**Product**
A two-player set of remote control battle robots for the living-room floor. One vehicle fights with a hammer, the other with a flipper.

**Who and why**
Children from about eight years, playing in pairs. Our brand sells the set and has it made under contract. It is a cheap product, so cost decides most choices.

**Volume**
- 100,000 sets a year

**Size and mass**
- Each vehicle within 230 x 110 x 170 mm, with its weapon anywhere in its travel
- The two vehicles together at most 450 g

**Play**
- At least 0.5 m/s on hard, dry indoor floors; turns on the spot
- Flipper: raises 100 g at its tip, which rises at least 80 mm; gets under the other vehicle from the side and the rear
- Hammer: lands at least 30 mm ahead of its own vehicle
- Either weapon makes its stroke within 0.4 s and returns under power
- 15 minutes of play on a charge

**Abuse**
- A hand leaning on a vehicle with 50 N
- A finger pushing with 15 N on anything that stands out
- A weapon that is caught or forced by hand stops without damage
- Falls from a table

**Fits with**
- The set's 2.4 GHz handsets and USB charger, which are a separate job. The charger serves a 3.7 V lithium cell through a two-pole keyed plug of 2 mm pitch.

**Standards**
- EN 71, EN IEC 62115 and ASTM F963
- The battery is reached only with a tool, and any fastener stays with its cover
- A held motor is cut off before it overheats

**Maker**
A contract toy factory with a toolroom, moulding, decorating, soldering and assembly lines. Its suppliers cover die casting, stampings, springs, turned and headed metal, rubber, textiles, circuit boards, motors, batteries and packaging.

The designer's answer:

I start with the forces. At 450 g for the pair a vehicle weighs 2.2 N, and I aim for 190 g, or 1.9 N. On 30 mm tyres with a friction of 1, a driven pair can use at most 1.9 × 15 / 2 = 14 mN m a wheel before it spins. The flipper needs more: 0.98 N at 125 mm from its hinge is 123 mN m, or about 130 with the arm's own weight. A leaning hand puts up to 50 N over one wheel.

**Getting three motors into the width**

Turning on the spot means driving left and right separately. Four gripping tyres would need two more gear trains and would fight the turn. With the front wheels 79 mm ahead of the rear ones and a track of 84.5 mm, the tyres scrub at about 40 mm from the middle and push at 42 mm, so little is left for turning. I drive the two rear wheels and put hard 15 mm rollers in front, which slide sideways.

Each wheel gets a cheap 130-size brushed motor, and a third works the weapon. Laid across the vehicle, two of them measure 76 mm over their shafts. Even at the 110 mm limit, 13.5 mm tyres leave 83 mm between them, so the battery would have to go elsewhere. I lay the motors lengthwise, each turning a crown gear on its half axle. That leaves a 23 mm lane in the middle for a 20 mm wide cell, with the weapon gearbox above it. The tyres measure 98 mm overall.

Three 10:30 stages give 27:1. At 12,000 rpm the wheel turns at 444 rpm, or 0.70 m/s. Two stages would give 2.1 m/s, too fast to steer in a room. A stalled motor gives 3.1 mN m, so the wheel gets 3.1 × 27 × 0.88³ = 57 mN m, four times what the tyre can use.

The half axle is 2 mm steel. With 50 N on one tyre, 11.25 mm outside the saddle, the stress is 50 × 11.25 / 0.785 = 717 MPa. Mild steel would bend, so this is boron steel, to be hardened to class 10.9, which yields at about 900 MPa. Class 8.8 yields at about 640 and could take a slight set. The outer saddle sees 50 × 30 / 18 = 83 N on a 1.5 mm ABS wall, about 28 MPa. That is a weak spot to test.

**One gearbox, two weapons**

Both vehicles share the gearbox case, drive cover, battery door, wheels and most gears. The case carries the motor, a crown gear, two compound gears and an output shaft. Of its gears only the last pair differs: 16:26 for the hammer and 10:32 for the flipper.

A latched spring would throw the flipper harder, but still needs a motor to cock it. I let the motor do the whole stroke. At the output shaft 86:1 gives 160 mN m at stall, and the clutch slips at 90. Straight onto the arm, that would be 90 / 125 = 0.72 N at the tip, too little. A 15 mm lever and a 42 mm link to a pin 35 mm ahead of the hinge multiply it by at least 2.3, so the tip pushes with 90 × 2.3 / 125 = 1.7 N. The link also lets the gearbox stay low at the nose while the hinge sits far back. The arm opens 46.5° and its tip rises 98 mm.

The hammer's output gear turns a gear on the hammer's root, which reaches down through a slot in the nose, 25:29, for 51:1 in all. The hammer pivots 44 mm above the floor between two cheeks. Fully down, its striking face begins 38 mm ahead of the vehicle's wedge tips and hangs about 1 mm above the floor. Three loose wedges guard this vehicle's front.

**What gives way when a child pulls**

End switches would stop a powered stroke but would not save the gears from a hand. A slip clutch does both, so the controller needs only a timed pulse. A nylon dog on a square shaft is pressed by a spring onto four ridges of the last gear. The hammer's spring gives 18 N and slips at 50 mN m; the flipper's gives 33 N and slips at 90. These values assume grease. Dry, they rise to 76 and 138, against stalls of 81 and 160, so the grease is part of the design.

At the ends of travel the stops take the load. A 15 N push up on the raised flipper's tip becomes 15 × 125 / 6.6 = 284 N at its tail, so the shell's floor is thickened there to about 2.8 mm. With no floor beneath it, the lowered hammer's dog would see 15 × 105 / 8.4 = 188 N.

**Materials and tools**

At 100,000 sets a year nearly everything is moulded. Shells, chassis and weapons are ABS, mostly with 1.3 to 1.5 mm walls and 1° of draft. The hammer is two hollow halves, because a solid head would sink. Gears, rollers, lever and link are acetal, which runs on steel and takes a press fit on a knurl. Tyres are hollow TPE. Pins, axles and shafts are cold headed: turning their collars and heads from bar would waste most of the steel. Motors, cells, switches, connectors, screws and plain gear pins are bought.

**Power and wires**

A 300 mAh cell lasting a quarter of an hour allows an average of 1.2 A. A held motor draws 3.7 / (2.64 + 0.35) = 1.2 A, and a resettable fuse that trips at 1 A cuts it off. The supply runs through a slide switch in the floor to one board with the receiver and three bridges. The motor leads plug into keyed sockets, and no wire crosses a moving joint. Cell, plug and socket drop out on loose leads for charging.

**Assembly and service**

Almost everything goes in from above. Motors, gears and axles drop into half saddles, the rollers are pinned on from the sides, and the drive cover closes the drives. Switch and board follow, then the greased weapon train between its base and lid. In the flipper vehicle a blade on the chassis holds the link's eye in line while the shell goes on. Four screws from below hold each shell. The weapons are pinned next, then rail and wedges, and the cell goes in last. Service is the battery door. The flipper's shell comes off only after its link pin is driven out; the hinge pin, pressed into a blind lug, stays in.

**Check against the brief**

- Envelope: met. The longest case is the hammer vehicle with its hammer level, 202 mm; width is 98 mm; the tallest is the upright hammer, 150 mm.
- Mass: met on an estimate of 380 g for the pair; to be weighed.
- Speed: met at 3.7 V, 0.70 m/s unloaded and about 0.52 at the motor's rated torque; on a nearly empty cell, to be tested.
- Turning on the spot: to be tested.
- Flipper load: met, about 1.6 N after the arm's own weight, against 0.98 N. It will not lift the whole opponent. Tip rise: met, 98 mm.
- Getting under: from the side, met ahead of the rear wheel. The shell's lips beside the flipper end 9 mm behind its tip. Aimed just behind the front roller, the tip passes about 9 mm under the hammer vehicle's hem. Nearer the rear wheel, the lips first meet the tyre, which stands almost 4 mm outside the hem, so the tip gets 9 - 4 = 5 mm under the hem there. Lips only 1.5 mm behind the tip would stop it about 2 mm short of the hem. Setting them back leaves the flipper's edge barer in a fall. Aimed at the roller itself, the tip meets it about 45.2 - 42.3 = 3 mm under the hem. Aimed straight at the wheel, the tip meets the tyre. From the rear, to be tested: the flipper's slope meets the chassis once the tip is about 8 mm under the shell.
- Hammer reach: met, 38 mm.
- Strokes: unloaded they take about 0.1 s for the hammer and 0.15 s for the flipper; I expect 0.2 and 0.25 s loaded. To be tested, as is the powered return. A hammer started while it lies on the opponent can lift its own vehicle's nose.
- Play time: to be tested against the 1.2 A average.
- 50 N hand: the axle holds, 717 against 900 MPa, only if hardened to class 10.9, which its drawing must call for, as the model names just the steel; saddles, roller pins and shells to be tested.
- 15 N finger: to be tested at the stops.
- Caught or forced weapon: the clutch slips when greased, with little margin dry; to be tested after wear.
- Falls from a table: to be tested.
- Handsets and charger: 3.7 V cell and 2 mm keyed plug, met; receiver and pairing to be tested.
- Standards: the door needs a screwdriver and keeps its screw, met. The motor cut-off and the rest are to be tested.
- Volume: met in principle, since every made piece suits volume tooling. Cost: not costed.

design.py (build123d, millimetres) builds the pieces and their assembly, and ends with product, the parts list, where each made piece names the folder of its shop programs. Its other words: bodies: what moves as one, the first standing still; joins: how the copies of a body hold; joints: a tree, each at 0 in the pose drawn; stops: copies that meet at the end of a range; loops: pins that close a linkage; couples: gears, screws, belts and cables; rolls: how it runs on the floor; springs: their two ends; cables: drawn only; order: each copy with the way it comes from, and how far; show: about six seconds of the product at work; along: threaded on before the wire is fixed; yearly: how many are made in a year; spec: the ratings, loads, sizes and flows of such a product; drives: what moves each axis; tools: tool points with their payload. Part 1 of 3:

FILE: design.py
"""Two-player battle robot set: a hammer vehicle and a flipper vehicle, in moulded ABS.

Each vehicle has its origin on the floor under the middle of its rear axle; its nose points to -x.
"""
import math
from functools import cache

from build123d import *


# ---------------------------------------------------------------- sizes: all mouldings
WALL, THIN = 1.5, 1.3
DRAFT = 1.0
PLAY = 0.2                        # running clearance
SNUG = 0.1                        # clearance of pegs and spigots that only locate
LEAD = 0.3                        # lead-in of bores, pins and spigots
GRIP, HUB_GRIP = 0.03, 0.05       # bores are this much under a knurled pin: in ABS, and in acetal hubs that carry torque
PIN, PIVOT = 2.0, 3.0             # steel pins and shafts
SCREW, PILOT, CLEAR, POST, WELL = 2.2, 1.75, 2.4, 4.6, 4.8    # tapping screws and their holes
SPIGOT_D = 3.6                    # collar on a screw post that locates what is screwed to it
RIVET_D, RIVET_H = 2.6, 0.6       # mock rivets
LINE_W, LINE_DEEP = 0.5, 0.25     # panel lines
HAMMER_VEHICLE = Location((-6.5, 118.5, 0), (0, 0, 6.2))

# ---------------------------------------------------------------- sizes: wheels
TYRE_D, TYRE_W, TYRE_EDGE, TRACK = 30, 13.5, 2.2, 84.5
TYRE_WALL, TYRE_STRETCH = 2.4, 0.25       # it is hollow, and its beads are this much under the rim's radius
AXLE_Z = TYRE_D / 2
TYRE_Y = (TRACK - TYRE_W) / 2     # inner face
RIM_D, RIM_DISH, SPOKES, HUB_D = 18.4, 3.5, 8, 5
ROLLER_D, ROLLER_W, ROLLER_Y = 15, 6, 36.3
ROLLER_X = {"hammer": -69, "flipper": -79}

# ---------------------------------------------------------------- sizes: flipper vehicle
HINGE, FLIPPER_OPEN = (-6, 39.8), 46.5    # x, z; degrees until the arm's tail meets the shell
STOP_PAD = (-3, 3.5, 31.4)        # from, to and underside of the thick floor that the tail meets
ARM_RIBS = (-24, -66)             # cross ribs; a foot under the second lands on the shell when the arm shuts
LINK_EYE = (-41, 40)              # the link's pin in the arm
ARM_HALF, ARM_SIDE = 12.7, 7.7
ARM_TAIL, ARM_KNEE, ARM_TOE, ARM_TIP = (2.6, 42.6), (-84.4, 46.3), (-115, 5.3), (-125, 1.1)
ARM_WALL, ARM_BUTT, ARM_TAPER = 2.1, 3.6, (-36, -14)      # its sides thicken toward the hinge
ARM_HEM = [(ARM_TAIL[0] + 1, 41.7), (HINGE[0] + 4.2, 36.5), (HINGE[0], 35.4), (-80, ARM_KNEE[1] - ARM_SIDE - 0.2), (-110.5, 0.5)]
ARM_RIVET_X, ARM_RIVET_PITCH = -70, (7.4, 6.4)
FLIPPER_HEM, FLIPPER_WING, SHELL_HALF, TOWER_IN, CHEEK_IN = 3.2, 45, 32.9, 13.2, 16
FIN = [(-16, 36), (-13.5, 42.3), (-11, 43.4), (10.6, 46), (11.6, 45.2), (12.2, 33.8)]
FIN_T, LUG_D, LUG_OUT, FIN_EDGE, ARM_EDGE = 2.5, 6, 19.5, 0.7, 0.6
HEX_PITCH, HEX_GRID, HEX_FIRST, HEX_DEEP = 2.7, (6, 4), (9.9, 10), 0.3      # rows and columns; the first row's middle, out and down
# Armour blocks: half of the plan at the floor, then the facets on top, each through three corners.
SHELF_TOP = ((-22, 0, 31), (-22, 30, 31), (23, 0, 26.7))
SHELF_EDGE = ((-22, 31.8, 31), (23, 31.8, 26.7), (-22, 32.8, 30.1))
SHOULDER_TOP = ((-88.3, 31.4, 28.3), (-59, 30, 38.2), (-90, 43, 25.3))
SHOULDER_EDGE = ((-88.3, 33, 28), (-59, 33, 37.5), (-88.3, 35.5, 25.5))
WING_TOP = ((-93.8, 34, 25.2), (-90, 43, 25.3), (-69.5, 41.2, 32))
CHEEK_FACE = ((-100, 16, 26.8), (-94, 32.5, 27.1), (-114.5, 16.8, 6))
HAUNCH_TOP = ((-57, 20, 39.5), (-57, 31, 38.2), (-30, 21, 34))
CHANNEL_FLOOR = ((3, 0, 34.1), (3, 9, 34.1), (-79, 0, 37.5))
FLIPPER_SPINE = [
    ([(-104, 0), (-104, 20), (19, 20), (19, 0)],                                        # floor of the arm's channel
     [CHANNEL_FLOOR, ((-79, 0, 37.5), (-79, 9, 37.5), (-103, 0, 5)),
      ((3, 14, 34.1), (-79, 14, 37.5), (3, 19, 31)), ((12, 0, 33.8), (12, 9, 33.8), (19, 0, 27))]),
    ([(-36, 0), (-36, SHELL_HALF + 0.4), (23.5, SHELL_HALF + 0.4), (23.5, 0)], [SHELF_TOP, SHELF_EDGE]),   # shelf over the axle
    ([(17, 0), (17, SHELL_HALF + 0.4), (35.5, SHELL_HALF + 0.4), (35.5, 0)],            # tail wedge
     [((23, 0, 24.5), (23, 9, 24.5), (35.3, 0, 15.2)), ((17, 0, 25), (17, 9, 25), (23, 0, 24.5))]),
]
FLIPPER_FLANK = [
    ([(-28, TOWER_IN - 0.6), (-28, 26.5), (19.5, 29), (19.5, TOWER_IN - 0.6)],          # hinge tower
     [((-17, 13, 38.2), (-17, 20, 38.2), (15, 13, 35)), ((-17, 19.8, 38.2), (15, 22.3, 35), (-26.5, 25.7, 31)),
      ((-17, 13, 38.2), (-17, 19.8, 38.2), (-26.5, 25.7, 31)), ((15, 13, 35), (15, 22.3, 35), (19, 22, 28))]),
    ([(-72, CHEEK_IN - 0.6), (-72, 41.2), (-41.5, 41.2), (-26.5, SHELL_HALF), (-26.5, CHEEK_IN - 0.6)],    # haunch
     [WING_TOP, HAUNCH_TOP, ((-56.5, 35, 36.5), (-55, 40.6, 31), (-42, 40.6, 29.3)),
      ((-56.5, 35, 36.5), (-69.5, 36, 33), (-55, 40.6, 31)), ((-30, 21, 34), (-38, 36, 32.5), (-27, 32, 30.5))]),
    ([(-97, CHEEK_IN - 0.6), (-91, 33.5), (-53, 33.5), (-53, CHEEK_IN - 0.6)],          # raised block beside the arm
     [((-81.5, 23.2, 37.8), (-83.5, 16, 37.3), (-61, 25, 41.2)), ((-81.5, 23.2, 37.8), (-88.3, 31.4, 28.3), (-59, 30, 38.2)),
      ((-81.5, 23.2, 37.8), (-88.3, 31.4, 28.3), (-93, 17.3, 27.3)), ((-61, 25, 41.2), (-60.5, 16, 41), (-55.5, 25, 38))]),
    ([(-88.2, 26), (-88.2, 38.2), (-60, 38.2), (-52, 31), (-52, 26)],                                # shoulder strip
     [SHOULDER_TOP, SHOULDER_EDGE, ((-58.5, 26, 39), (-58.5, 33, 37.6), (-52, 26, 36))]),
    ([(-110, 28), (-110, 38), (-102, FLIPPER_WING), (-65.3, FLIPPER_WING), (-65.3, 28)],    # wing over the roller
     [WING_TOP, ((-90, 43, 25.3), (-69.5, 41.2, 32), (-88.5, 44.6, 21.8)),
      ((-90, 43, 25.3), (-93.8, 34, 25.2), (-101.5, 42, 7.2)), ((-90, 42.6, 25.3), (-98.3, 44.8, 6.7), (-101.5, 42, 7.2)),
      ((-69.5, 41.2, 32), (-69.5, 30, 41), (-65.7, 44.6, 26.3))]),
    ([(-118, CHEEK_IN - 0.2), (-109.5, 38), (-84, 38), (-84, CHEEK_IN - 0.2)],          # dimpled cheek
     [CHEEK_FACE, ((-100, 16, 26.8), (-94, 32.5, 27.1), (-88.3, 31.4, 28.3)),
      ((-94, 32.5, 27.1), (-108.5, 32.3, 6.8), (-105, 34.3, 5.6)), SHOULDER_EDGE]),
    ([(-123.5, CHEEK_IN - 0.2), (-118.1, 32), (-106, 34.2), (-94, 34.2), (-94, CHEEK_IN - 0.2)],      # lip, and its lower outer part
     [((-123.5, 16, 4.3), (-118.3, 31.3, 4.5), (-114.5, 16.8, 6.3)), ((-118.3, 31.3, 4.5), (-108.6, 32.2, 6.8), (-107.5, 33.6, 5.6))]),
    ([(-115.5, 30), (-114.8, 34.6), (-104.8, FLIPPER_WING), (-98, FLIPPER_WING), (-98, 30)],
     [((-114.8, 34.6, 4.2), (-104.8, 45, 4.3), (-101.5, 42, 5.8))]),
    ([(22, 28), (22, 42.3), (35.5, 42.3), (35.5, 28)],                                  # spur at the tail's end
     [((22, 30, 21.5), (22, 40, 21.5), (31.6, 40, 18.8)), ((31.6, 30, 18.8), (31.6, 40, 18.8), (35.3, 40, 14.7))]),
]
FLIPPER_ARCH = [(-19.5, 0), (-19.5, 9), (-17.5, 27.4), (21.4, 23.5), (21.8, 0)]          # opening for the rear wheel
FLIPPER_RAKE = [(-64, 0), (-64, 4.2), (-41, 6.5), (-27, 5), (-26.5, 9), (-15, 9), (-15, 0)]   # hem of the haunch
TAIL_RAKE = [(25.6, 0), (26.4, FLIPPER_HEM), (36, 13.6), (40, 13.6), (40, 0)]
LIP_END = [(-130, 0), (-130, 12), (-115.8, 12), (-116, 0)]        # the lips end 9 behind the arm's tip, which is under the opponent's hem before they meet its tyre
FLIPPER_LINES = [[(-68.5, 33.6), (-71.5, 40), (-72, 43.6)], [(-62, 36.5), (-62, 39.5)], [(-54, 36.8), (-66, 38.6)],
                 [(-40, 22.5), (-43.5, 30.8), (-50.5, 31.4), (-52.5, 26.5)], [(-31, 22.5), (-34, 29.7), (-43, 35.3)],
                 [(-114.3, 20.5), (-114.3, 25.5), (-117.8, 27)], [(-104.8, 17.8), (-113.3, 17.8)], [(-104.2, 19.4), (-112.7, 19.4)]]
SHELF_BLOCK = [(-17.2, 32), (-17.2, 34.2), (-14, 34.2), (-14, 32)]       # on the shelf's edge, over the arch
TAIL_NOTCH = (32, 33.6, 35.6)     # x of its floor, y to y

# ---------------------------------------------------------------- sizes: hammer vehicle
HAMMER_AXIS, HAMMER_POSE = (-72.5, 44), 51      # x, z; degrees above level
HAMMER_SWING = (-58, 74.3)        # from the down stop, just above the floor, until the bosses on its neck meet the cheeks
DOWN_STOP, DOG_SPAN, LUG_SPAN, STOP_RING = -35, 30, 55, (6, 10.8)     # where the root's dog meets the far cheek's lug; their degrees and radii
HAMMER_HEM, NOSE_X, STEP_Z, RIDGE_Z, SLOT_HALF, SLOT_END = 5.2, -80.4, 26, 37.3, 9.1, -59.5
STEP_HALF, RIDGE_HALF, HAMMER_TAIL = 45.3, 19.6, 23.7
DECK_TOP = ((-35, 0, 38.2), (-35, 9, 38.2), (13, 0, 34.2))
DECK_SIDE = ((-35, 22.5, 38.2), (13, 21.5, 34.2), (-15, 32.7, 29.3))
FENDER_FRONT = ((-41.6, 20.7, 26), (-36.5, 24, 37), (-38.2, 45, 26))
# Blocks as above, then the radius of their upper edges.
HAMMER_BODY = [
    *(([(NOSE_X, 0), (NOSE_X, half), (-30, half), (-30, 0)],                            # step and ridge, bevelled at the nose
       [((0, 0, z), (9, 0, z), (0, 9, z)), ((NOSE_X + 1.2, 0, z), (NOSE_X + 1.2, 9, z), (NOSE_X, 0, z - 1.2))], edge)
      for half, z, edge in ((STEP_HALF, STEP_Z, 3), (RIDGE_HALF, RIDGE_Z, 1.5))),
    ([(-50, 0), (-50, RIDGE_HALF - 2), (-36, 24.5), (-32, SHELL_HALF + 0.4), (HAMMER_TAIL, SHELL_HALF + 0.4), (HAMMER_TAIL, 0)],
     [DECK_TOP, DECK_SIDE, ((-35, 0, 38.2), (-35, 9, 38.2), (-47, 0, 36.8)), ((17, 0, 33.9), (17, 9, 33.9), (23.2, 0, 29.3))], 2.5),
]
HAMMER_FENDER = ([(-44, 17), (-41, STEP_HALF), (-17.8, STEP_HALF), (-17.8, 17)],
                 [((-36, 23.5, 37.3), (-17, 23.5, 35.6), (-38, 45, 25.6)), FENDER_FRONT, ((-30, 17, 36.9), (-20, 17, 36.1), (-30, 23, 36.9))], 3)
HAMMER_ARCH = [(-16.6, 0), (-16.2, 23), (-13.5, 27.3), (12, 25.5), (15.5, 18), (16, 0)]
DECK_CHANNEL, CHANNEL_DEEP, DECK_STRIP, STRIP_X = 5.5, 0.8, (10, 16), (-33, 12)
STEP_RIVETS = [(-72.8 + 7.4 * k, 41) for k in range(5)] + [(-77, 24.5), (-77, 33), (-77.5, 40.5), (-45.5, 33), (-45, 24.5)]
STEP_LINES, COVE_R = [[(-75.5, 27), (-71, 31), (-75.5, 37)], [(-75.5, 22.8), (-47.5, 22.8)], [(-43.5, 27), (-43.5, 30)]], 1.5
RIDGE_RIVETS = [(-67.5, 13.4), (-62, 13.4)]
DECK_LINE = [(-14.5, 29.6), (16, 28.6)]           # along the deck's edge, over the wheel
NOSE_WEB, WEB_TOP, WEB_RIB = (-79.5, -78.1), 27.3, (2.6, 0.8, 26.6)       # across the slot, x to x; its rib's width, height and top
CHEEK_Y, CHEEK_T, CHEEK_NOSE, CHEEK_TIP, CHEEK_TIP_R = 6.95, 1.7, 11.3, (-54.3, 63.5), 3.7
CHEEK_TAIL, CHEEK_ROOT_R = [(-58.4, 45.5), (-46.3, 45.2), (-46.3, RIDGE_Z)], 1.5
CHEEK_WINDOW = [(-52.6, 66), (-65, 55.8), (-59.2, 51)]
CHEEK_BOSS, CHEEK_BOSS_OUT = 7, 12
CHEEK_FEET, FOOT_T, FOOT_OUT = ((-77.5, -70.5), (-58.5, -46.3)), 1.4, 16
SPIGOTS, SPIGOT_Y, SPIGOT_Z = (-74, -52), 12.9, 31
SPACER, SPACER_TIP = (-50, 41), (-43, 44.5)
# The hammer lies along +x from its pivot, with its claw toward +y.
SHANK_D, SHANK, RINGS, ROOT_R, ROOT_T = 11.2, (30, 82), (42.3, 53.8, 65.3, 76.8), 11, 2.9
NECK = [(5, -8.5), (13.5, -8.3), (23.5, -5.5), (33, -5.4), (33, 4.6), (23.8, 5), (22.6, 1.5), (17.5, 0), (13.5, 5), (5, 5.5)]
# Rows: y, then x of the underside, x and height of the lower crease, x and height of the upper crease, x of the crown.
HEAD_ROWS = [(-14, 85, 86.5, 6.8, 99.6, 5.4, 102), (-8, 79.5, 86.5, 8, 102, 5.7, 104), (-2, 77.5, 91.5, 8, 103.2, 5.5, 105),
             (4, 79, 94.6, 7.3, 103.4, 5.1, 104.8), (10, 85.5, 96.4, 6, 102.6, 4.3, 103.7), (16.5, 90.6, 96.4, 4, 100.5, 3.1, 101.7),
             (23, 96.2, 97.2, 1.5, 98, 1.3, 98.8)]
NOSE_ROWS = [(-30, 85.5, 86.5, 5.2, 98, 4.8, 99), (-21, 83.6, 85.2, 6.5, 100.8, 5.9, 102), (-12, 84.4, 86, 7, 100.6, 5.8, 102)]
HEAD_SEAM, HEAD_END, NOSE_END = -13.2, 22.3, ((99, -28.7), (85, -25.8))
SPIKE = [(99, -26), (99.3, -30.8), (97.8, -31), (95.5, -29.2), (90.5, -29), (85, -31.3), (83.3, -30.6), (84.6, -24)]
HEAD_VENTS, HEAD_CREST = [(91, 8.8), (88.7, 4.6), (86.2, 0.3)], 0.5      # the crest is a bead along the seam
HEAD_LINE, NOSE_LINE, HEAD_RING = [(91, -7.5), (95.5, -1), (98.5, 5)], [(97, -24.5), (87, -18)], (98.5, -4.8, 5.5)       # ring: x, y, diameter
HAMMER_SCREWS, HAMMER_PEGS = ((29, -2), (96, -5)), ((60, 0), (93, -20))
NECK_RIB, NECK_RIB_T = [(13.3, -7), (27, -4.3), (27, -0.5), (13.3, -1.5)], 4.7
STOP_BOSS_D, STOP_BOSS_OUT, KEY_CIRCLE = 5, 8.4, 7.5
WEDGE_AXIS, WEDGE_W, WEDGE_PITCH, WEDGE_FLOAT = (-89, 10.5), 18.6, 28, 20
WEDGE_TIP, WEDGE_KNEE, WEDGE_TOP, WEDGE_BOSS, WEDGE_HEM = (-113.3, 1.0), (-92, 14.2), (-90, 18.7), 7, (0.5, 1.3)
WEDGE_YS = (-WEDGE_PITCH, 0, WEDGE_PITCH)
RAIL_X, RAIL_HALF, RAIL_Z, RAIL_SCREW_Z = -84, 44.5, (1.2, 20.5), 5.5
RAIL_TEETH, TOOTH_TOP, TONGUE_TOP, RAIL_RIBS = (7.4, 21.3, 37), 23.4, 21.8, (13.5, 16.6)

# ---------------------------------------------------------------- sizes: chassis
FLOOR_Z, CHASSIS_TAIL, CHASSIS_HALF, CHASSIS_WIDE, WAIST = 3, 20.5, 31, 35, (-40, -33)
CHASSIS_NOSE = {"hammer": NOSE_X, "flipper": -84}
FRONT_POST = {"hammer": (-55, 38.5), "flipper": (-87, 24)}
REAR_POST, REAR_POST_Z, FRONT_LUG, POST_SOCKET = (13.8, 6.2), 24, (7, 2.5), 1.2
LANE = 11.5                       # half the width between the drives
RIB_DRAFT = 0.6
BAY_X, BAY_TOP, BAY_LEDGE, DOOR_SCREW = (-42.8, 7), 11.9, 5.2, -47.2
DOOR_SEAT, DOOR_WELL, DOOR_TONGUE = FLOOR_Z + 1.9, 4.6, 6.8
CAPTIVE_D, CAPTIVE_L, CAPTIVE_WAIST, CAPTIVE_THREAD = 2, 6, 1.5, 2.2      # the door's M2 screw: a clip on its waist keeps it in the door
CLIP, NUT, NUT_Z = (4, 0.4), (4, 1.6), 8.8        # DIN 6799 clip and ISO 4032 nut: across and thick
CELL, CELL_X = (32, 20, 7), -13.5
BOARD, BOARD_AT, BOARD_HOLES = (34, 21, 1.2), (-61.3, -22.6, 11.5), ((-14.3, 7.6), (14.1, -7.6))
SOCKETS, SOCKET_Y, AERIAL_PAD = {"far": -1.1, "weapon": 5.9, "near": 12.9}, 7.6, (-15.5, -8.5)
CELL_PADS, CELL_PAD_PITCH = -8.2, 3.6
# The cell's plug and its socket hang on loose leads, and lie on edge in a slot ahead of the cell.
PLUG, PLUG_L, SOCKET_L, PLUG_AT = (4, 5.8), 4.7, 6, (-33.5, -0.2, FLOOR_Z + THIN + 0.05)
LEAD_WINDOW = (4.9, 10.9, 5.3)    # y to y, and the sill of the bay's window for the socket's leads
SWITCH_AT, SWITCH_BODY, SWITCH_HOLES, SWITCH_TRAVEL = (-57.5, 24, 10.6), (12.8, 6.8, 5.5), 19, 3

# ---------------------------------------------------------------- sizes: gearing
MODULE, SHIFT, PRESSURE_ANGLE, BACKLASH = 0.5, 0.3, 20, 0.06
PINION, WHEEL = 10, 30
TAKE_UP = PLAY / 2                # shafts stand this much closer than their pitch circles: under load the bores' play parts them
STAGE = MODULE * (PINION + WHEEL) / 2 - TAKE_UP
WHEEL_W, COMPOUND_W, PINION_W, SHROUD_W = 2.4, 6, 4.5, 1
THRUST_RING, END_PLAY, FACE_PLAY = (3.8, 0.3), 0.15, 0.25         # a pinion's ring; gaps to the walls at a ring and at a wheel's face
PIN_SPARE = {10: 0.35, 14: 0.6, 18: 0.6}          # a seat is this much longer than its ISO 2338 pin, which may be 0.25 or 0.5 over
CROWN_HUB, CROWN_BACK, CROWN_FACE, CROWN_END = -7.5, -4.7, -3.3, 4.3      # along its axis, from the motor's axis
CROWN_TIP, CROWN_RING, CROWN_TOOTH = -2.15, (7.3, 8.4), ((0.52, 0.21), (0.72, 0.11))    # half widths at root and tip
MOTOR_D, MOTOR_FLAT, MOTOR_L, MOTOR_NOSE, MOTOR_END = 20.1, 15.1, 25, (6.15, 1.7), (10, 2.3)      # 130-size motor
MOTOR_SHAFT, MOTOR_SHAFT_L = 9.4, 38              # out of its face, and in all
MOTOR_VOLTS, MOTOR_OHMS, CIRCUIT_OHMS = 3.7, 2.64, 0.35           # the winding; cell, leads, bridge and fuse
MOTOR_GAP = 13                    # from the crown's axis to the motor's face
DRIVE_Y, COMPOUND_Y, AXLE_GEAR_Y, AXLE_Y, DRIVE_PIN_L = 20.5, 21.9, 25, (11.6, 45.6), 10
AXLE_COLLAR = (3.2, 28.6, 29.3)   # diameter, y to y: the axle gear is pressed up to it
COVER_FRONT, COVER_SCREWS, COVER_EAR, COVER_SPIGOT = -35, ((-38.5, 31), (16.6, 15)), 2.5, 1.2
# The weapon train lies in one plane over the battery: motor, crown, two compound gears, output shaft.
WEAPON_Z, OUTPUT_X = 23.5, -65.5
LAST_TEETH = {"hammer": (16, 26), "flipper": (10, 32)}
LAST_FORM = {"hammer": (SHIFT, PRESSURE_ANGLE), "flipper": (0.2, 25)}     # stouter teeth for the flipper: 22 MPa at the root when its clutch slips
LAST_X = OUTPUT_X + MODULE * sum(LAST_TEETH["hammer"]) / 2 - TAKE_UP
MIDDLE_X, CROWN_X = LAST_X + STAGE, LAST_X + 2 * STAGE
WEAPON_FACE = CROWN_X + MOTOR_GAP
MIDDLE_Y, LAST_Y, LAST_W, CLUTCH_Y = -4.3, -1.2, 7.4, (1.8, 5.6)
JOURNAL_D, JOURNAL_L = 3, 1.6     # the last compound gear runs on journals of its own
DOG_D, DOG_T, DOG_HUB, SHAFT_SQUARE = 10.6, 2, (8.1, 2.2), 4.6
DOG_TEETH, RIDGE_RING, RIDGE_TOP, RIDGE_H, RIDGE_ANGLE = 4, (3.5, 5.1), 0.6, 0.6, 22
SPRING_D, SPRING_L, SPRING_COILS, SPRING_SHEAR = 10.5, 6.5, 2, 70000
SPRING_WIRE = {"hammer": (1.0, 9.5), "flipper": (1.1, 10.2)}      # wire, free length: 18 and 33 N on the ridges' crests
GREASED = 0.1                     # friction in the clutch: ridges, square and thrust face get PTFE-filled silicone grease
COLLAR_Y = CLUTCH_Y[1] + DOG_T + SPRING_L
COLLAR_D, COLLAR_T, SHAFT_Y, SLEEVE_D, SLEEVE_NECK = 10.4, 1.2, (-5.2, 16.8), 4.8, 4.6
CASE_WALL, CASE_R, CASE_END, CASE_LUG, LID_SPIGOT = 1.2, 8.7, 6.4, (5.6, 2), 0.7
STEP_WALL = 0.9                   # the case's wall between the middle gear and the hammer's output gear
JOURNAL_WINDOW = 1.1              # in each half, the last gear's near bore opens this high into the chamber, on its unloaded side
CASE_SCREWS = ((9.2, 0), (-29, -8.5), (-50, 11.3), (-75, 10.3))
CASE_SPIGOTS = CASE_SCREWS[1::2]  # these two posts reach through the base into the lid
HAMMER_MODULE, HAMMER_TEETH, HAMMER_GEAR_Y, OUTPUT_GEAR_Y = 0.8, (25, 29), (-5.6, -3.5), (-5.3, -3.4)
DISC_R, DISC_T, DISC_HUB, DISC_GRIP = 11.6, 1.0, 7, 0.13      # both are moulded, so the grip is more than their scatter
LEVER_L, LEVER_HUB, LINK_L, EYE_D, LEVER_Y, LINK_Y = 15, 8, 42, 5, (-8.4, -6.4), (-10.3, -8.6)
LINK_REST = (-41.7, -38.5, 1.3)   # x to x, and thickness of the blade on which the link lies until it is pinned
PIN_HEAD, ROLLER_PIN_L, ROLLER_HEAD_Y = (3.6, 0.8), 11.5, ROLLER_Y + ROLLER_W - 1
KNEE_BOSS, KNEE_HEAD = (3.6, LEVER_Y[0] - LINK_Y[0] + PLAY), (5, 0.8)
KNEE_PIN_L, PIVOT_HEAD, PIVOT_SEAT = KNEE_BOSS[1] + 1.9, (4.4, 0.8), CHEEK_BOSS_OUT - 0.4
HINGE_PIN_L, LINK_PIN_L, HAMMER_PIN_L = 32, 25, 2 * PIVOT_SEAT
WEDGE_OVER_BOSSES = WEDGE_W + 1
# Two short pins carry each wedge, so that they go in through the gaps between the wedges; each is pressed into a rib up to its head.
WEDGE_RIB, WEDGE_SEAT = (1.8, 3.5), WEDGE_OVER_BOSSES / 2 - PIN_HEAD[1]
WEDGE_PIN_L = WEDGE_SEAT - WEDGE_RIB[0]


# ---------------------------------------------------------------- features that many pieces share
def tan(degrees):
    return math.tan(math.radians(degrees))


def inset(points, by):
    """A polygon with every side moved inward."""
    ring = [Vector(*p) for p in points]
    turn = math.copysign(1, sum(a.cross(b).Z for a, b in zip(ring, ring[1:] + ring[:1])))
    inward = [Vector(0, 0, turn).cross((b - a).normalized()) for a, b in zip(ring, ring[1:] + ring[:1])]
    return [tuple(p + (m + n) * (by / (1 + m.dot(n))))[:2] for p, m, n in zip(ring, inward[-1:] + inward, inward)]


def whole(half):
    """A plan that is given from the middle line round one side, with its other side."""
    side = [p for p in half if p[1]]
    return side + [(x, -y) for x, y in reversed(side)]


def drafted(points, z0, z1, lean=DRAFT):
    """A polygon at z0, drawn to z1 with its walls leaning in."""
    ends = ((points, z0), (inset(points, abs(z1 - z0) * tan(lean)), z1))
    low, high = ([Vector(x, y, z) for x, y in ring] for ring, z in ends)
    sides = [[low[k - 1], low[k], high[k], high[k - 1]] for k in range(len(low))]
    return Solid(Shell([Face(Wire.make_polygon(corners)) for corners in (low, high, *sides)])).fix()


def pad(x0, x1, y0, y1, z0, z1, lean=DRAFT):
    return drafted([(x0, y0), (x1, y0), (x1, y1), (x0, y1)], z0, z1, lean)


def post(x, y, d, z0, z1, lean=0.0):
    """A round post or hole, d across at z0, that narrows toward z1."""
    base, length = Plane((x, y, z0), z_dir=(0, 0, z1 - z0)), abs(z1 - z0)
    return Solid.make_cone(d / 2, d / 2 - length * tan(lean), length, base) if lean else Solid.make_cylinder(d / 2, length, base)


def pilot(x, y, z0, z1):
    """A drafted hole for a tapping screw that enters at z0."""
    return post(x, y, PILOT + 0.05, z0, z1, RIB_DRAFT)


def rod(x, z, d, y0, y1):
    return Solid.make_cylinder(d / 2, abs(y1 - y0), Plane((x, y0, z), z_dir=(0, y1 - y0, 0)))


def rod_along(y, z, d, x0, x1):
    return Solid.make_cylinder(d / 2, abs(x1 - x0), Plane((x0, y, z), z_dir=(x1 - x0, 0, 0)))


def across(side_view, y0, y1):
    return Solid.extrude(Face(Wire.make_polygon([(x, y0, z) for x, z in side_view])), (0, y1 - y0, 0))


def both(*shapes):
    """Features with their twins on the other side of the vehicle."""
    return [*shapes, *(s.mirror(Plane.XZ) for s in shapes)]


def turned(section):
    """A half section of (radius, z), revolved."""
    with BuildPart() as part:
        with BuildSketch(Plane.XZ):
            Polygon(*section, align=None)
        revolve(axis=Axis.Z)
    return part.part


def bore(d, z0, z1, mouth=0.0):
    """A bore with a lead-in at z0; mouth carries the lead-in on outward."""
    way, r = math.copysign(1, z1 - z0), d / 2
    start = [(0, z0 - way * mouth), (r + LEAD, z0 - way * mouth)] if mouth else [(0, z0)]
    return turned([*start, (r + LEAD, z0), (r, z0 + way * LEAD), (r, z1), (0, z1)])


def cross_bore(x, z, d, y0, y1, mouth=0.0):
    """The same, across the vehicle."""
    return Plane((x, 0, z), x_dir=(1, 0, 0), z_dir=(0, 1, 0)).location * bore(d, y0, y1, mouth)


def peg(x, y, d, z0, z1):
    """A peg or spigot with a lead-in at z1."""
    r, edge = d / 2, z1 - math.copysign(LEAD, z1 - z0)
    return Pos(x, y) * turned([(0, z0), (r, z0), (r, edge), (r - LEAD, z1), (0, z1)])


def sector(inner, outer, start, span):
    """The four corners of a piece of a ring."""
    return [tuple(Vector(r, 0).rotate(Axis.Z, a))[:2] for r, a in ((inner, start), (outer, start), (outer, start + span), (inner, start + span))]


def facet(corners, wall=0.0):
    a, b, c = (Vector(*p) for p in corners)
    up = (b - a).cross(c - a).normalized()
    return Plane(a, z_dir=up * math.copysign(1, up.Z)).offset(-wall)


def height(corners, x, y):
    plane = facet(corners)
    return plane.origin.Z - (Vector(x, y, plane.origin.Z) - plane.origin).dot(plane.z_dir) / plane.z_dir.Z


def armour(plan, facets, wall=0.0, edge=0.0):
    """A drafted block with facets sliced off its top; with a wall, the room inside it."""
    if plan[0][1] == 0:
        plan = whole(plan)
        facets = facets + [[(x, -y, z) for x, y, z in f] for f in facets if abs(facet(f).z_dir.Y) > 1e-6]
    with BuildPart() as block:
        add(drafted(inset(plan, wall), 0, 50))
        for corners in facets:
            split(bisect_by=facet(corners, wall), keep=Keep.BOTTOM)
        if edge > wall:
            ridges = [e for e in block.edges() if e.bounding_box().min.Z > 20 and abs(e.tangent_at().X) > 0.98]
            crest = ridges + [e for e in block.edges() if e.bounding_box().min.X > 10 and e.bounding_box().max.Z > 20 and e not in ridges]
            fillet(crest, edge - wall)
    return block.part


def rivet(x, y, z):
    ball = (RIVET_D ** 2 / 4 + RIVET_H ** 2) / (2 * RIVET_H)
    return Pos(x, y, z + RIVET_H - ball) * Solid.make_sphere(ball, angle1=15)


def panel_line(points):
    """A tall knife along a line in the plan."""
    with BuildPart() as knife:
        with BuildSketch():
            for a, b in zip(points, points[1:]):
                SlotCenterPoint(((a[0] + b[0]) / 2, (a[1] + b[1]) / 2), b, LINE_W)
        extrude(amount=50)
    return knife.part


# ---------------------------------------------------------------- flipper vehicle: shell and arm
@cache
def flipper_body(wall=0.0):
    with BuildPart() as body:
        add([armour(*block, wall) for block in FLIPPER_SPINE])
        for block in FLIPPER_FLANK:
            add(both(armour(*block, wall)))
    return body.part


def hex_dimples():
    face = facet(CHEEK_FACE)
    top_in, top_out, foot = (Vector(*p) for p in CHEEK_FACE)
    out, down = (top_out - top_in).normalized(), (foot - top_in).normalized()
    rows, columns = HEX_GRID
    with BuildPart() as dimple:
        with BuildSketch(Plane.XY.offset(0.05)):
            RegularPolygon(HEX_PITCH / 2 - 0.2, 6, major_radius=False)
        with BuildSketch(Plane.XY.offset(-HEX_DEEP)):
            RegularPolygon(HEX_PITCH / 2 - 0.65, 6, major_radius=False)
        loft(ruled=True)
    places = [top_in + out * (HEX_FIRST[0] + (k - (columns - 1) / 2 + (0.25 if row % 2 else -0.25)) * HEX_PITCH)
              + down * (HEX_FIRST[1] + row * HEX_PITCH * 0.95) for row in range(rows) for k in range(columns)]
    return [Plane(at, x_dir=out.cross(face.z_dir), z_dir=face.z_dir).location * dimple.part for at in places]


@cache
def flipper_skin():
    x, z = HINGE
    with BuildPart() as fin:
        add(across(FIN, TOWER_IN - 1, LUG_OUT))
        add(pad(-20, 20, TOWER_IN, TOWER_IN + FIN_T + 0.2, 33, 50), mode=Mode.INTERSECT)
        fillet([edge for edge in fin.edges() if edge.bounding_box().max.Z > 40 and abs(edge.tangent_at().Y) < 0.5], FIN_EDGE)
    with BuildPart() as lug:
        with BuildSketch(Plane.XZ.offset(-TOWER_IN - 1)):
            with Locations((x, z + 0.6)):
                Circle(LUG_D / 2)
            Polygon((x - LUG_D / 2 - 0.1, 36), (x + LUG_D / 2 + 0.1, 36), (x + LUG_D / 2, z + 0.6), (x - LUG_D / 2, z + 0.6), align=None)
        extrude(amount=-6)
        add(pad(-20, 20, TOWER_IN, LUG_OUT + 0.1, 35, 50), mode=Mode.INTERSECT)
    with BuildPart() as skin:
        add(flipper_body())
        sunk = Pos(0, 0, -LINE_DEEP) * flipper_body()
        add(both(*(panel_line(line) - sunk for line in FLIPPER_LINES)), mode=Mode.SUBTRACT)
        add(both(*hex_dimples()), mode=Mode.SUBTRACT)
        add(both(fin.part, lug.part, armour(SHELF_BLOCK, [[(x, y + 1, z - 0.4) for x, y, z in SHELF_EDGE], [(x, y, z - 0.4) for x, y, z in SHELF_TOP]])))
    return skin.part


def arm_outline(wall=0.0):
    """The arm seen from the side, filled down to the floor."""
    top = [ARM_TAIL, ARM_KNEE, ARM_TOE, ARM_TIP]
    return inset([*top, (ARM_TIP[0] - 0.1, -5), (ARM_TAIL[0] + 0.8, -5)], wall)


@cache
def arm_skin():
    slope = (ARM_KNEE[1] - ARM_TAIL[1]) / (ARM_KNEE[0] - ARM_TAIL[0])
    with BuildPart() as skin:
        add(across(arm_outline(), -20, 20))
        add(pad(-130, 10, -ARM_HALF - 0.35, ARM_HALF + 0.35, 0, 50, 0.6), mode=Mode.INTERSECT)
        chamfer([edge for edge in skin.edges() if edge.bounding_box().min.Z > 5 and abs(edge.tangent_at().Y) < 0.5], ARM_EDGE)
        columns = [ARM_RIVET_X + k * ARM_RIVET_PITCH[0] for k in range(6)]
        add([rivet(x, row * ARM_RIVET_PITCH[1], ARM_TAIL[1] + slope * (x - ARM_TAIL[0]))
             for x in columns for row in (-1, 0, 1) if row or x != columns[-1]])
    return skin.part


# ---------------------------------------------------------------- hammer vehicle: shell
@cache
def hammer_body(wall=0.0):
    with BuildPart() as body:
        add([armour(plan, facets, wall, edge) for plan, facets, edge in HAMMER_BODY])
        add(both(armour(*HAMMER_FENDER[:2], wall, HAMMER_FENDER[2])))
    return body.part


def deck_layer(x0, x1, y0, y1, low, high):
    """A patch of the sloping deck, from low to high above it."""
    with BuildPart() as patch:
        add(pad(x0, x1, y0, y1, 25, 45, 0))
        split(bisect_by=facet(DECK_TOP, -high), keep=Keep.BOTTOM)
        split(bisect_by=facet(DECK_TOP, -low), keep=Keep.TOP)
    return patch.part


@cache
def hammer_skin():
    with BuildPart() as skin:
        add(hammer_body())
        add(deck_layer(-42, 25, -DECK_CHANNEL, DECK_CHANNEL, -CHANNEL_DEEP, 3), mode=Mode.SUBTRACT)
        wall = RIDGE_HALF - STEP_Z * tan(DRAFT)
        cove = pad(NOSE_X + 0.5, -44, wall - 0.5, wall + COVE_R, STEP_Z - 0.5, STEP_Z + COVE_R - 0.1, DRAFT)
        add(both(cove - rod_along(wall + COVE_R - 0.1, STEP_Z + COVE_R + 0.01, 2 * COVE_R, NOSE_X, -40)))
        add(both(*(Pos(0, 0, STEP_Z - LINE_DEEP) * panel_line(line) for line in STEP_LINES)), mode=Mode.SUBTRACT)
        add(both(panel_line(DECK_LINE) - Pos(0, 0, -LINE_DEEP) * hammer_body()), mode=Mode.SUBTRACT)
        add(both(deck_layer(*STRIP_X, *DECK_STRIP, -0.5, 0.5)))
        add(both(*(rivet(x, y, STEP_Z) for x, y in STEP_RIVETS), *(rivet(x, y, RIDGE_Z) for x, y in RIDGE_RIVETS)))
    return skin.part


# ---------------------------------------------------------------- hammer
def head_loft(rows, wall=0.0):
    """Half of the head through its rows; with a wall, the room inside."""
    with BuildPart() as head:
        for y, under, low, low_z, high, high_z, crown in rows:
            half = [(under, 0), (under + 0.05 * low_z, 0.4 * low_z), (low, low_z), (high, high_z), (crown - 0.04 * high_z, 0.25 * high_z),
                    (crown + HEAD_CREST - 0.05, 0.17 * high_z), (crown + HEAD_CREST, 0)]
            if wall:
                half = [(under + 1.6 * wall, 0), (under + 1.8 * wall, 0.3 * low_z), (low + 0.7 * wall, low_z - 1.1 * wall),
                        (high - 0.8 * wall, high_z - wall), (crown - 1.3 * wall, 0)]
            with BuildSketch(Plane.XZ.offset(-y)):
                Polygon(*half, align=None)
        loft()
    return head.part


def end_plane(a, b):
    """A drafted wall through two points of the parting; what lies to the right of a-b goes."""
    along = (Vector(*b) - Vector(*a)).normalized()
    return Plane((*a, 0), z_dir=(along.Y, -along.X, tan(3)))


@cache
def hammer_half_skin():
    with BuildPart() as head:
        add(head_loft(HEAD_ROWS))
        split(bisect_by=end_plane((0, HEAD_SEAM + 0.2), (9, HEAD_SEAM + 0.2)), keep=Keep.BOTTOM)
        split(bisect_by=end_plane((9, HEAD_END), (0, HEAD_END)), keep=Keep.BOTTOM)
    with BuildPart() as nose:
        add(head_loft(NOSE_ROWS))
        split(bisect_by=end_plane(*NOSE_END[::-1]), keep=Keep.BOTTOM)
        split(bisect_by=end_plane((9, HEAD_SEAM - 0.2), (0, HEAD_SEAM - 0.2)), keep=Keep.BOTTOM)
    r = SHANK_D / 2
    with BuildPart() as shank:
        with BuildSketch():
            grooves = [p for x in RINGS for p in ((x - 0.4, r), (x, r - 0.35), (x + 0.4, r))]
            Polygon((SHANK[0] - 5, 0), (SHANK[0] - 5, ROOT_T - 0.3), (SHANK[0] + 1.5, r), *grooves, (SHANK[1] + 2, r), (SHANK[1] + 2, 0), align=None)
        revolve(axis=Axis.X, revolution_arc=180)
    with BuildPart() as skin:
        add([head.part, nose.part, shank.part])
        add(drafted([(85.3, HEAD_SEAM - 1.5), (101, HEAD_SEAM - 1.5), (101, HEAD_SEAM + 1.5), (85.3, HEAD_SEAM + 1.5)], 0, 5.2, 6))
        add([drafted(SPIKE, 0, WALL, 3), drafted(NECK, 0, ROOT_T - 0.05, 2), drafted(NECK_RIB, 1, NECK_RIB_T, 5),
             post(0, 0, 2 * ROOT_R, 0, ROOT_T, 2)])
    return skin.part


def cheek_plate():
    """The cheek's outline in the side view, with its window."""
    with BuildSketch() as plate:
        with Locations(HAMMER_AXIS):
            Circle(CHEEK_NOSE)
        with BuildLine():
            swept = Vector(*CHEEK_TIP) - Vector(*HAMMER_AXIS)
            lead = math.degrees(math.atan2(swept.Y, swept.X) + math.acos((CHEEK_NOSE - CHEEK_TIP_R) / swept.length))
            tip = CenterArc(CHEEK_TIP, CHEEK_TIP_R, lead, -22 - lead)
            Polyline(tip @ 1, *CHEEK_TAIL, (HAMMER_AXIS[0], RIDGE_Z), Vector(*HAMMER_AXIS) + Vector(CHEEK_NOSE, 0).rotate(Axis.Z, lead), tip @ 0)
        make_face()
        fillet(plate.vertices().sort_by_distance((*CHEEK_TAIL[0], 0))[0], CHEEK_ROOT_R)
        Polygon((-90, 20), (SLOT_END, 20), (SLOT_END, RIDGE_Z - 2), (-90, RIDGE_Z - 2), align=None, mode=Mode.SUBTRACT)
        with BuildSketch(mode=Mode.SUBTRACT) as window:
            Polygon(*CHEEK_WINDOW[::-1], align=None)
            fillet(window.vertices(), 0.9)
    return plate.sketch


# ---------------------------------------------------------------- outer pieces
def shell_posts(skin, kind):
    """Posts that hang from a shell's roof, and their pilot holes."""
    sunk, posts, pilots = Pos(0, 0, -1) * skin, [], []
    for (x, y), z in ((FRONT_POST[kind], AXLE_Z), (REAR_POST, REAR_POST_Z)):
        posts.append(post(x, y, POST, z, 45, -RIB_DRAFT) & sunk)
        pilots.append(pilot(x, y, z, z + 11) & Pos(0, 0, -0.3) * sunk)
    return both(*posts), both(*pilots)


def underside(z):
    return pad(-200, 100, -60, 60, -10, z, 0)


def hinge_hole():
    # The pin is pressed in through the far lug until it meets the floor of the blind near one
    return cross_bore(*HINGE, PIVOT - GRIP, HINGE_PIN_L / 2 + LEAD, -HINGE_PIN_L / 2, LUG_OUT + 0.2 - HINGE_PIN_L / 2)


def link_slot():
    """Link and its rest pass through it; the lever stays under the roof."""
    return pad(-55, -35, LINK_Y[0] - 1, LINK_Y[1] + 1, 30, 42)


def make_flipper_shell():
    posts, pilots = shell_posts(flipper_body(), "flipper")
    with BuildPart() as shell:
        add(flipper_skin())
        add([flipper_body(WALL), underside(FLIPPER_HEM), link_slot()], mode=Mode.SUBTRACT)
        add(both(pad(TAIL_NOTCH[0], 40, *TAIL_NOTCH[1:], 0, 25)), mode=Mode.SUBTRACT)
        for opening in (FLIPPER_ARCH, FLIPPER_RAKE, TAIL_RAKE, LIP_END):
            add(across(opening, -50, 50), mode=Mode.SUBTRACT)
        add([*posts, pad(*STOP_PAD[:2], -TOWER_IN - 0.4, TOWER_IN + 0.4, STOP_PAD[2], STOP_PAD[2] + 2, -DRAFT)])
        add([*pilots, hinge_hole()], mode=Mode.SUBTRACT)
    return shell.part


def arm_bores(way):
    """The holes of hinge and link in one side of the arm."""
    side = ARM_HALF + 0.35 - HINGE[1] * tan(RIB_DRAFT)
    return [cross_bore(*at, d, way * side, way * 6.5, 1) for at, d in ((HINGE, PIVOT + PLAY), (LINK_EYE, PIN - GRIP))]


def below_arm(half=20, tail=20):
    """What lies under the lower edge of the arm's sides."""
    return across([(tail, ARM_HEM[0][1]), *ARM_HEM, (-130, ARM_HEM[-1][1]), (-130, -9), (tail, -9)], -half, half)


ARM_INSIDE = ARM_HALF + 0.35 - ARM_WALL


def arm_room():
    butt = ARM_INSIDE + ARM_WALL - ARM_BUTT
    plan = whole([(-130, ARM_INSIDE), (ARM_TAPER[0], ARM_INSIDE), (ARM_TAPER[1], butt), (10, butt)])
    with BuildPart() as room:
        add([across(arm_outline(WALL), -20, 20), pad(-10, 9, -20, 20, 0, ARM_TAIL[1] - WALL, 0)])
        add(drafted(plan, 0, 50, RIB_DRAFT), mode=Mode.INTERSECT)
    return room.part


def make_flipper_arm():
    (x, z), fork, foot = LINK_EYE, LINK_Y[1] + PLAY, ARM_RIBS[1]
    with BuildPart() as ribs:
        add(pad(ARM_KNEE[0] + 1, HINGE[0] - 5, -0.5, 0.5, 0, 50, 0))
        add([pad(at - 0.5, at + 0.5, -ARM_INSIDE - 0.5, ARM_INSIDE + 0.5, 0, 50, 0) for at in ARM_RIBS])
        add(across(arm_outline(WALL + 1.7), -20, 20), mode=Mode.SUBTRACT)
        add(pad(x - 2.5, x + 2.5, fork, fork + THIN, z - 1.7, 50, -RIB_DRAFT))        # the link's fork, and its lead-in
        add(pad(x - 2.5, x + 2.5, fork, fork + THIN, z - 1.7, z - 2.6, 22))
    with BuildPart() as arm:
        add(arm_skin())
        add([arm_room() - ribs.part, below_arm()], mode=Mode.SUBTRACT)
        add(pad(foot - 0.55, foot + 0.55, -3, 3, height(CHANNEL_FLOOR, foot - 0.55, 0), ARM_TAIL[1] + 2, -RIB_DRAFT))
        add([*arm_bores(1), *arm_bores(-1)], mode=Mode.SUBTRACT)
    return arm.part


def cheek_sockets():
    return both(*(post(x, SPIGOT_Y, POST + PLAY, RIDGE_Z + 0.01, SPIGOT_Z, RIB_DRAFT) for x in SPIGOTS))


def nose_opening():
    """The slot ahead of the web's back, which widens upward."""
    return pad(NOSE_X - 5, NOSE_WEB[1] - 0.3, 0.1 - SLOT_HALF, SLOT_HALF - 0.1, AXLE_Z + 0.2, 45, -RIB_DRAFT)


def nose_web():
    (x0, x1), (wide, high, top) = NOSE_WEB, WEB_RIB
    with BuildPart() as rib:
        add(pad(x0 - high, x0 + 0.5, -wide / 2, wide / 2, AXLE_Z + 0.2, top, RIB_DRAFT))
        fillet(rib.edges().group_by(Axis.Z)[-1].filter_by(Axis.X), 0.8)
    return pad(x0, x1, -SLOT_HALF - 1.5, SLOT_HALF + 1.5, AXLE_Z + 0.2, WEB_TOP, RIB_DRAFT) + rib.part


def make_hammer_shell():
    posts, pilots = shell_posts(hammer_body(), "hammer")
    seat = SPIGOT_Z - THIN
    with BuildPart() as shell:
        add(hammer_skin())
        add([hammer_body(WALL) - deck_layer(-37, 16, -DECK_CHANNEL - WALL, DECK_CHANNEL + WALL, -CHANNEL_DEEP - WALL, 0),
             underside(HAMMER_HEM), across(HAMMER_ARCH, -50, 50)], mode=Mode.SUBTRACT)
        add(posts)
        for x in SPIGOTS:                 # sockets for the cheeks, tied to the wall
            add(both(post(x, SPIGOT_Y, POST + 2.2, seat, RIDGE_Z - 1, -RIB_DRAFT),
                     pad(x - 0.5, x + 0.5, SPIGOT_Y, RIDGE_HALF - WALL, seat + 0.5, RIDGE_Z - 1, -RIB_DRAFT)))
        add([*pilots, *cheek_sockets(), *both(*(post(x, SPIGOT_Y, CLEAR, seat, SPIGOT_Z) for x in SPIGOTS))], mode=Mode.SUBTRACT)
        add(pad(NOSE_X - 5, SLOT_END, -SLOT_HALF - 0.2, SLOT_HALF + 0.2, 0, 40, RIB_DRAFT), mode=Mode.SUBTRACT)
        add([pad(NOSE_X - 5, NOSE_X + 3, -CHASSIS_WIDE - 0.5, CHASSIS_WIDE + 0.5, 0, AXLE_Z + 0.2), nose_opening()], mode=Mode.SUBTRACT)
        add(nose_web())
    return shell.part


def hammer_room():
    """The hollow of head and shank."""
    with BuildPart() as room:
        add(rod_along(0, 0, SHANK_D - 2 * THIN - 0.3, SHANK[0] + 3, 88))
        add(head_loft(HEAD_ROWS[:-1], THIN) & pad(70, 110, HEAD_SEAM + 1.5, 14.5, -1, 12, 3))
        add(head_loft(NOSE_ROWS, THIN) & drafted([(80, -23.4), (105, -28.2), (105, HEAD_SEAM - 1.5), (80, HEAD_SEAM - 1.5)], -1, 12, 3))
        add(drafted([(87.3, HEAD_SEAM - 3), (99.3, HEAD_SEAM - 3), (99.3, HEAD_SEAM + 3), (87.3, HEAD_SEAM + 3)], -1, 3.9, 6))
    return room.part


def key_holes():
    return [(KEY_CIRCLE * math.cos(math.radians(a)), KEY_CIRCLE * math.sin(math.radians(a))) for a in (60, 180, 300)]


def root_bores(key):
    """The pivot's bore, and holes of this size for the gear's pegs."""
    return [post(0, 0, PIVOT + PLAY, 0, ROOT_T - LEAD), *(post(x, y, key, 0, ROOT_T) for x, y in key_holes())]


@cache
def hammer_half():
    """What the two halves share."""
    with BuildPart() as marks:
        with BuildSketch():
            with Locations(*HEAD_VENTS):
                SlotOverall(4.6, 1.8, rotation=20)
        extrude(amount=10)
        add(Pos(0, 0, -0.35) * head_loft(HEAD_ROWS), mode=Mode.SUBTRACT)
    with BuildPart() as half:
        add(hammer_half_skin())
        add(hammer_room(), mode=Mode.SUBTRACT)
        add(marks.part, mode=Mode.SUBTRACT)
        add([Pos(0, 0, 1) * panel_line(line) - Pos(0, 0, -LINE_DEEP) * head_loft(rows)
             for line, rows in ((HEAD_LINE, HEAD_ROWS), (NOSE_LINE, NOSE_ROWS))], mode=Mode.SUBTRACT)
        add([post(x, y, 4.2, 0, top, -DRAFT) for (x, y), top in zip(HAMMER_PEGS, (4.7, 5.4))])
        add(post(*HAMMER_SCREWS[0], STOP_BOSS_D, 1, STOP_BOSS_OUT, DRAFT))
    return half.part


def head_boss(d):
    return post(*HAMMER_SCREWS[1], d, 0, 10, -DRAFT) & Pos(0, 0, -0.5) * head_loft(HEAD_ROWS)


def head_well():
    return post(*HAMMER_SCREWS[1], WELL, WALL, 12, -DRAFT)


def far_half_holes():
    neck, head = HAMMER_SCREWS
    return [post(*neck, CLEAR, STOP_BOSS_OUT, 0, -RIB_DRAFT), post(*head, CLEAR, 0, 4), *root_bores(PIN + SNUG),
            *(post(x, y, PIN + SNUG, 0, 3) for x, y in HAMMER_PEGS)]


def near_half_holes():
    neck, head = HAMMER_SCREWS
    return [pilot(*neck, 0, STOP_BOSS_OUT), pilot(*head, 0, 5.7), *root_bores(PIN - HUB_GRIP)]

def make_hammer_far_half():
    hub, dog = CHEEK_Y - PLAY, 180 - HAMMER_POSE - HAMMER_SWING[0] - DOWN_STOP
    with BuildPart() as half:
        add(hammer_half())
        add(head_boss(WELL + 2.4))
        # A hub spaces it from the far cheek; the dog beside it is the down stop
        add([post(0, 0, DISC_HUB, 1, hub - 0.6, DRAFT), post(0, 0, DISC_HUB - 2 * (hub - 1.6) * tan(DRAFT), hub - 0.6, hub, 40)])
        add(drafted(sector(2.8, STOP_RING[1], dog, DOG_SPAN), ROOT_T - 0.5, hub - LEAD, RIB_DRAFT))
        add([head_well(), *far_half_holes(), post(0, 0, PIVOT + PLAY, ROOT_T - LEAD, hub, -RIB_DRAFT)], mode=Mode.SUBTRACT)
    return half.part


def make_hammer_near_half():
    with BuildPart() as half:
        add(hammer_half())
        add(head_boss(POST))
        x, y, d = HEAD_RING
        sunk = Pos(0, 0, -LINE_DEEP) * head_loft(HEAD_ROWS)
        add([post(x, y, d + LINE_W, 1, 10) - post(x, y, d - LINE_W, 1, 10) - sunk], mode=Mode.SUBTRACT)
        add([peg(x, y, PIN, 0, -2.5) for x, y in HAMMER_PEGS])
        add([*near_half_holes(), bore(PIVOT + PLAY, ROOT_T, 1)], mode=Mode.SUBTRACT)
        mirror(about=Plane.XY, mode=Mode.REPLACE)
    return half.part


def make_hub_disc():
    """Its hub is pressed into the hammer gear, up to the hammer's root."""
    hole, hub = (PIVOT + PLAY) / 2, CHEEK_Y - PLAY - ROOT_T
    return turned([(hole + LEAD, 0), (DISC_R - LEAD, 0), (DISC_R, LEAD), (DISC_R, DISC_T), (DISC_HUB / 2 + LEAD, DISC_T),
                   (DISC_HUB / 2, DISC_T + LEAD), (DISC_HUB / 2, hub - LEAD), (DISC_HUB / 2 - LEAD, hub), (hole, hub), (hole, LEAD)])


def cheek():
    """What the two cheeks share, on the far side."""
    out = CHEEK_Y + CHEEK_T
    with BuildPart() as plate:
        extrude(Plane.XZ.offset(-out) * cheek_plate(), amount=CHEEK_T)
        with BuildSketch(Plane.XZ.offset(-out)):
            with Locations(HAMMER_AXIS):
                Circle(CHEEK_BOSS / 2)
        extrude(amount=out - CHEEK_BOSS_OUT - 0.4, taper=3)
        for x0, x1 in CHEEK_FEET:
            with BuildSketch(Plane.XZ.offset(-out)):
                with Locations(((x0 + x1) / 2, RIDGE_Z + FOOT_T / 2)):
                    Rectangle(x1 - x0, FOOT_T)
            extrude(amount=out - FOOT_OUT, taper=0.5)
        add([post(x, SPIGOT_Y, POST, RIDGE_Z + 0.2, SPIGOT_Z, RIB_DRAFT) for x in SPIGOTS])
        with BuildSketch(Plane.XZ.offset(-CHEEK_Y)):      # a square peg keeps the spacer from turning
            with Locations(SPACER):
                Rectangle(PIN, PIN)
        extrude(amount=2.5, taper=RIB_DRAFT)
        add([pilot(x, SPIGOT_Y, SPIGOT_Z, RIDGE_Z - 0.2) for x in SPIGOTS], mode=Mode.SUBTRACT)
        add([cross_bore(*HAMMER_AXIS, PIVOT - GRIP, end, out) for end in (CHEEK_Y, PIVOT_SEAT)], mode=Mode.SUBTRACT)
        add(rod(*HAMMER_AXIS, PIVOT_HEAD[0] + 2 * PLAY, PIVOT_SEAT, 20), mode=Mode.SUBTRACT)
    return plate.part


def make_far_cheek():
    face = Plane((HAMMER_AXIS[0], CHEEK_Y, HAMMER_AXIS[1]), x_dir=(1, 0, 0), z_dir=(0, -1, 0)).location
    lug, high = sector(*STOP_RING, DOWN_STOP, LUG_SPAN), CHEEK_Y - ROOT_T - LEAD
    tail = sector(STOP_RING[0] - 0.6, STOP_RING[1] - 0.9, DOWN_STOP + LUG_SPAN - DOG_SPAN, DOG_SPAN)
    with BuildPart() as plate:
        add(cheek())
        add(face * drafted(lug, 0, high, RIB_DRAFT))      # the hammer's down stop
        add(face * drafted(inset(tail, THIN), high, 0, RIB_DRAFT), mode=Mode.SUBTRACT)        # cored out behind its face
    return plate.part


def make_near_cheek():
    return mirror(cheek(), about=Plane.XZ)


def make_cheek_spacer():
    tip = Vector(*SPACER_TIP) - Vector(*SPACER)
    socket = (PIN + SNUG) / 2
    with BuildPart() as spacer:
        add([post(0, 0, 5, 0, way * CHEEK_Y, DRAFT) for way in (1, -1)])
        with BuildSketch():
            with BuildLine():
                Polyline((0.5, -1.6), tip + Vector(1, -1.2), tip + Vector(-0.6, 1.8), (-0.4, 1.6), close=True)
            make_face()
        extrude(amount=1.6, both=True)
        add([pad(-socket, socket, -socket, socket, way * CHEEK_Y, 0, RIB_DRAFT) for way in (1, -1)], mode=Mode.SUBTRACT)
    return spacer.part


def wedge_side(wall=0.0):
    """The wedge from the side; its back is cut away as far as it floats."""
    x, z = WEDGE_AXIS
    back, rise = RAIL_X - 0.05, WEDGE_TOP[1] - z
    nape = x + (back - x - rise * math.sin(math.radians(WEDGE_FLOAT))) / math.cos(math.radians(WEDGE_FLOAT))
    rear = [(back + 5, WEDGE_TOP[1]), (back + 5, -5)] if wall else [(nape, WEDGE_TOP[1]), (back - 0.25, z + 1), (back, WEDGE_HEM[1]), (back, -5)]
    return inset([(WEDGE_TIP[0] - 0.1, -5), WEDGE_TIP, WEDGE_KNEE, WEDGE_TOP, *rear], wall)


def wedge_skin(wall=0.0):
    half = WEDGE_W / 2 + 0.1 - wall
    return across(wedge_side(wall), -half, half) & pad(-120, -70, -half, half, 0, 25, RIB_DRAFT)


def below_wedge(half=20, tail=RAIL_X + 1):
    """What lies under the lower edge of its sides."""
    return across([(-120, -6), (-120, WEDGE_HEM[0]), (-96, WEDGE_HEM[0]), (RAIL_X - 0.5, WEDGE_HEM[1]), (tail, WEDGE_HEM[1]), (tail, -6)], -half, half)


def wedge_bore(way):
    """Seat for the pin's head, a guiding hole in the side, and the tight hole in the rib."""
    head, guide, tight, (inner, outer) = (PIN_HEAD[0] + PLAY) / 2, (PIN + PLAY) / 2, (PIN - GRIP) / 2, WEDGE_RIB
    end = WEDGE_OVER_BOSSES / 2 + 1
    hole = turned([(0, inner - 0.5), (tight, inner - 0.5), (tight, outer - LEAD / 2), (guide, outer), (guide, WEDGE_SEAT), (head, WEDGE_SEAT), (head, end), (0, end)])
    return Plane((WEDGE_AXIS[0], 0, WEDGE_AXIS[1]), x_dir=(1, 0, 0), z_dir=(0, way, 0)).location * hole


def make_wedge():
    x, z = WEDGE_AXIS
    with BuildPart() as wedge:
        add(wedge_skin())
        add(both(rod(x, z, WEDGE_BOSS, WEDGE_W / 2 - 0.5, WEDGE_OVER_BOSSES / 2)))
        add(wedge_skin(THIN) - both(pad(x - 2.8, x + 2.2, *WEDGE_RIB, z - 2.6, 25, -RIB_DRAFT)), mode=Mode.SUBTRACT)       # ribs
        add(below_wedge(), mode=Mode.SUBTRACT)
        add([wedge_bore(1), wedge_bore(-1)], mode=Mode.SUBTRACT)
    return wedge.part


# The rail is drawn face up: x across the vehicle, y its height, z forward from its rim.
RAIL_DEEP = NOSE_X - 0.05 - RAIL_X
KNUCKLE_Z, KNUCKLE_R, KNUCKLE_LEAVES = RAIL_DEEP + RAIL_X - WEDGE_AXIS[0], 2.5, (3.7, 5.7, 7.7)


def knuckle_slots(leaf, z0, z1):
    """One leaf of each knuckle is open to the front and its neighbour to the back, so that no slide is needed."""
    y, r = WEDGE_AXIS[1], (PIN + PLAY) / 2
    spans = [sorted(x + way * edge for edge in KNUCKLE_LEAVES[leaf:leaf + 2]) for x in WEDGE_YS for way in (1, -1)]
    return [pad(x0, x1, y - r, y + r, z0, z1, -RIB_DRAFT) + rod_along(y, KNUCKLE_Z, 2 * r - 0.01, x0, x1) for x0, x1 in spans]


def rail_pocket():
    return pad(THIN - RAIL_HALF + 0.2, RAIL_HALF - THIN - 0.2, RAIL_Z[0] + WALL, RAIL_Z[1] - WALL, 0, RAIL_DEEP - WALL)
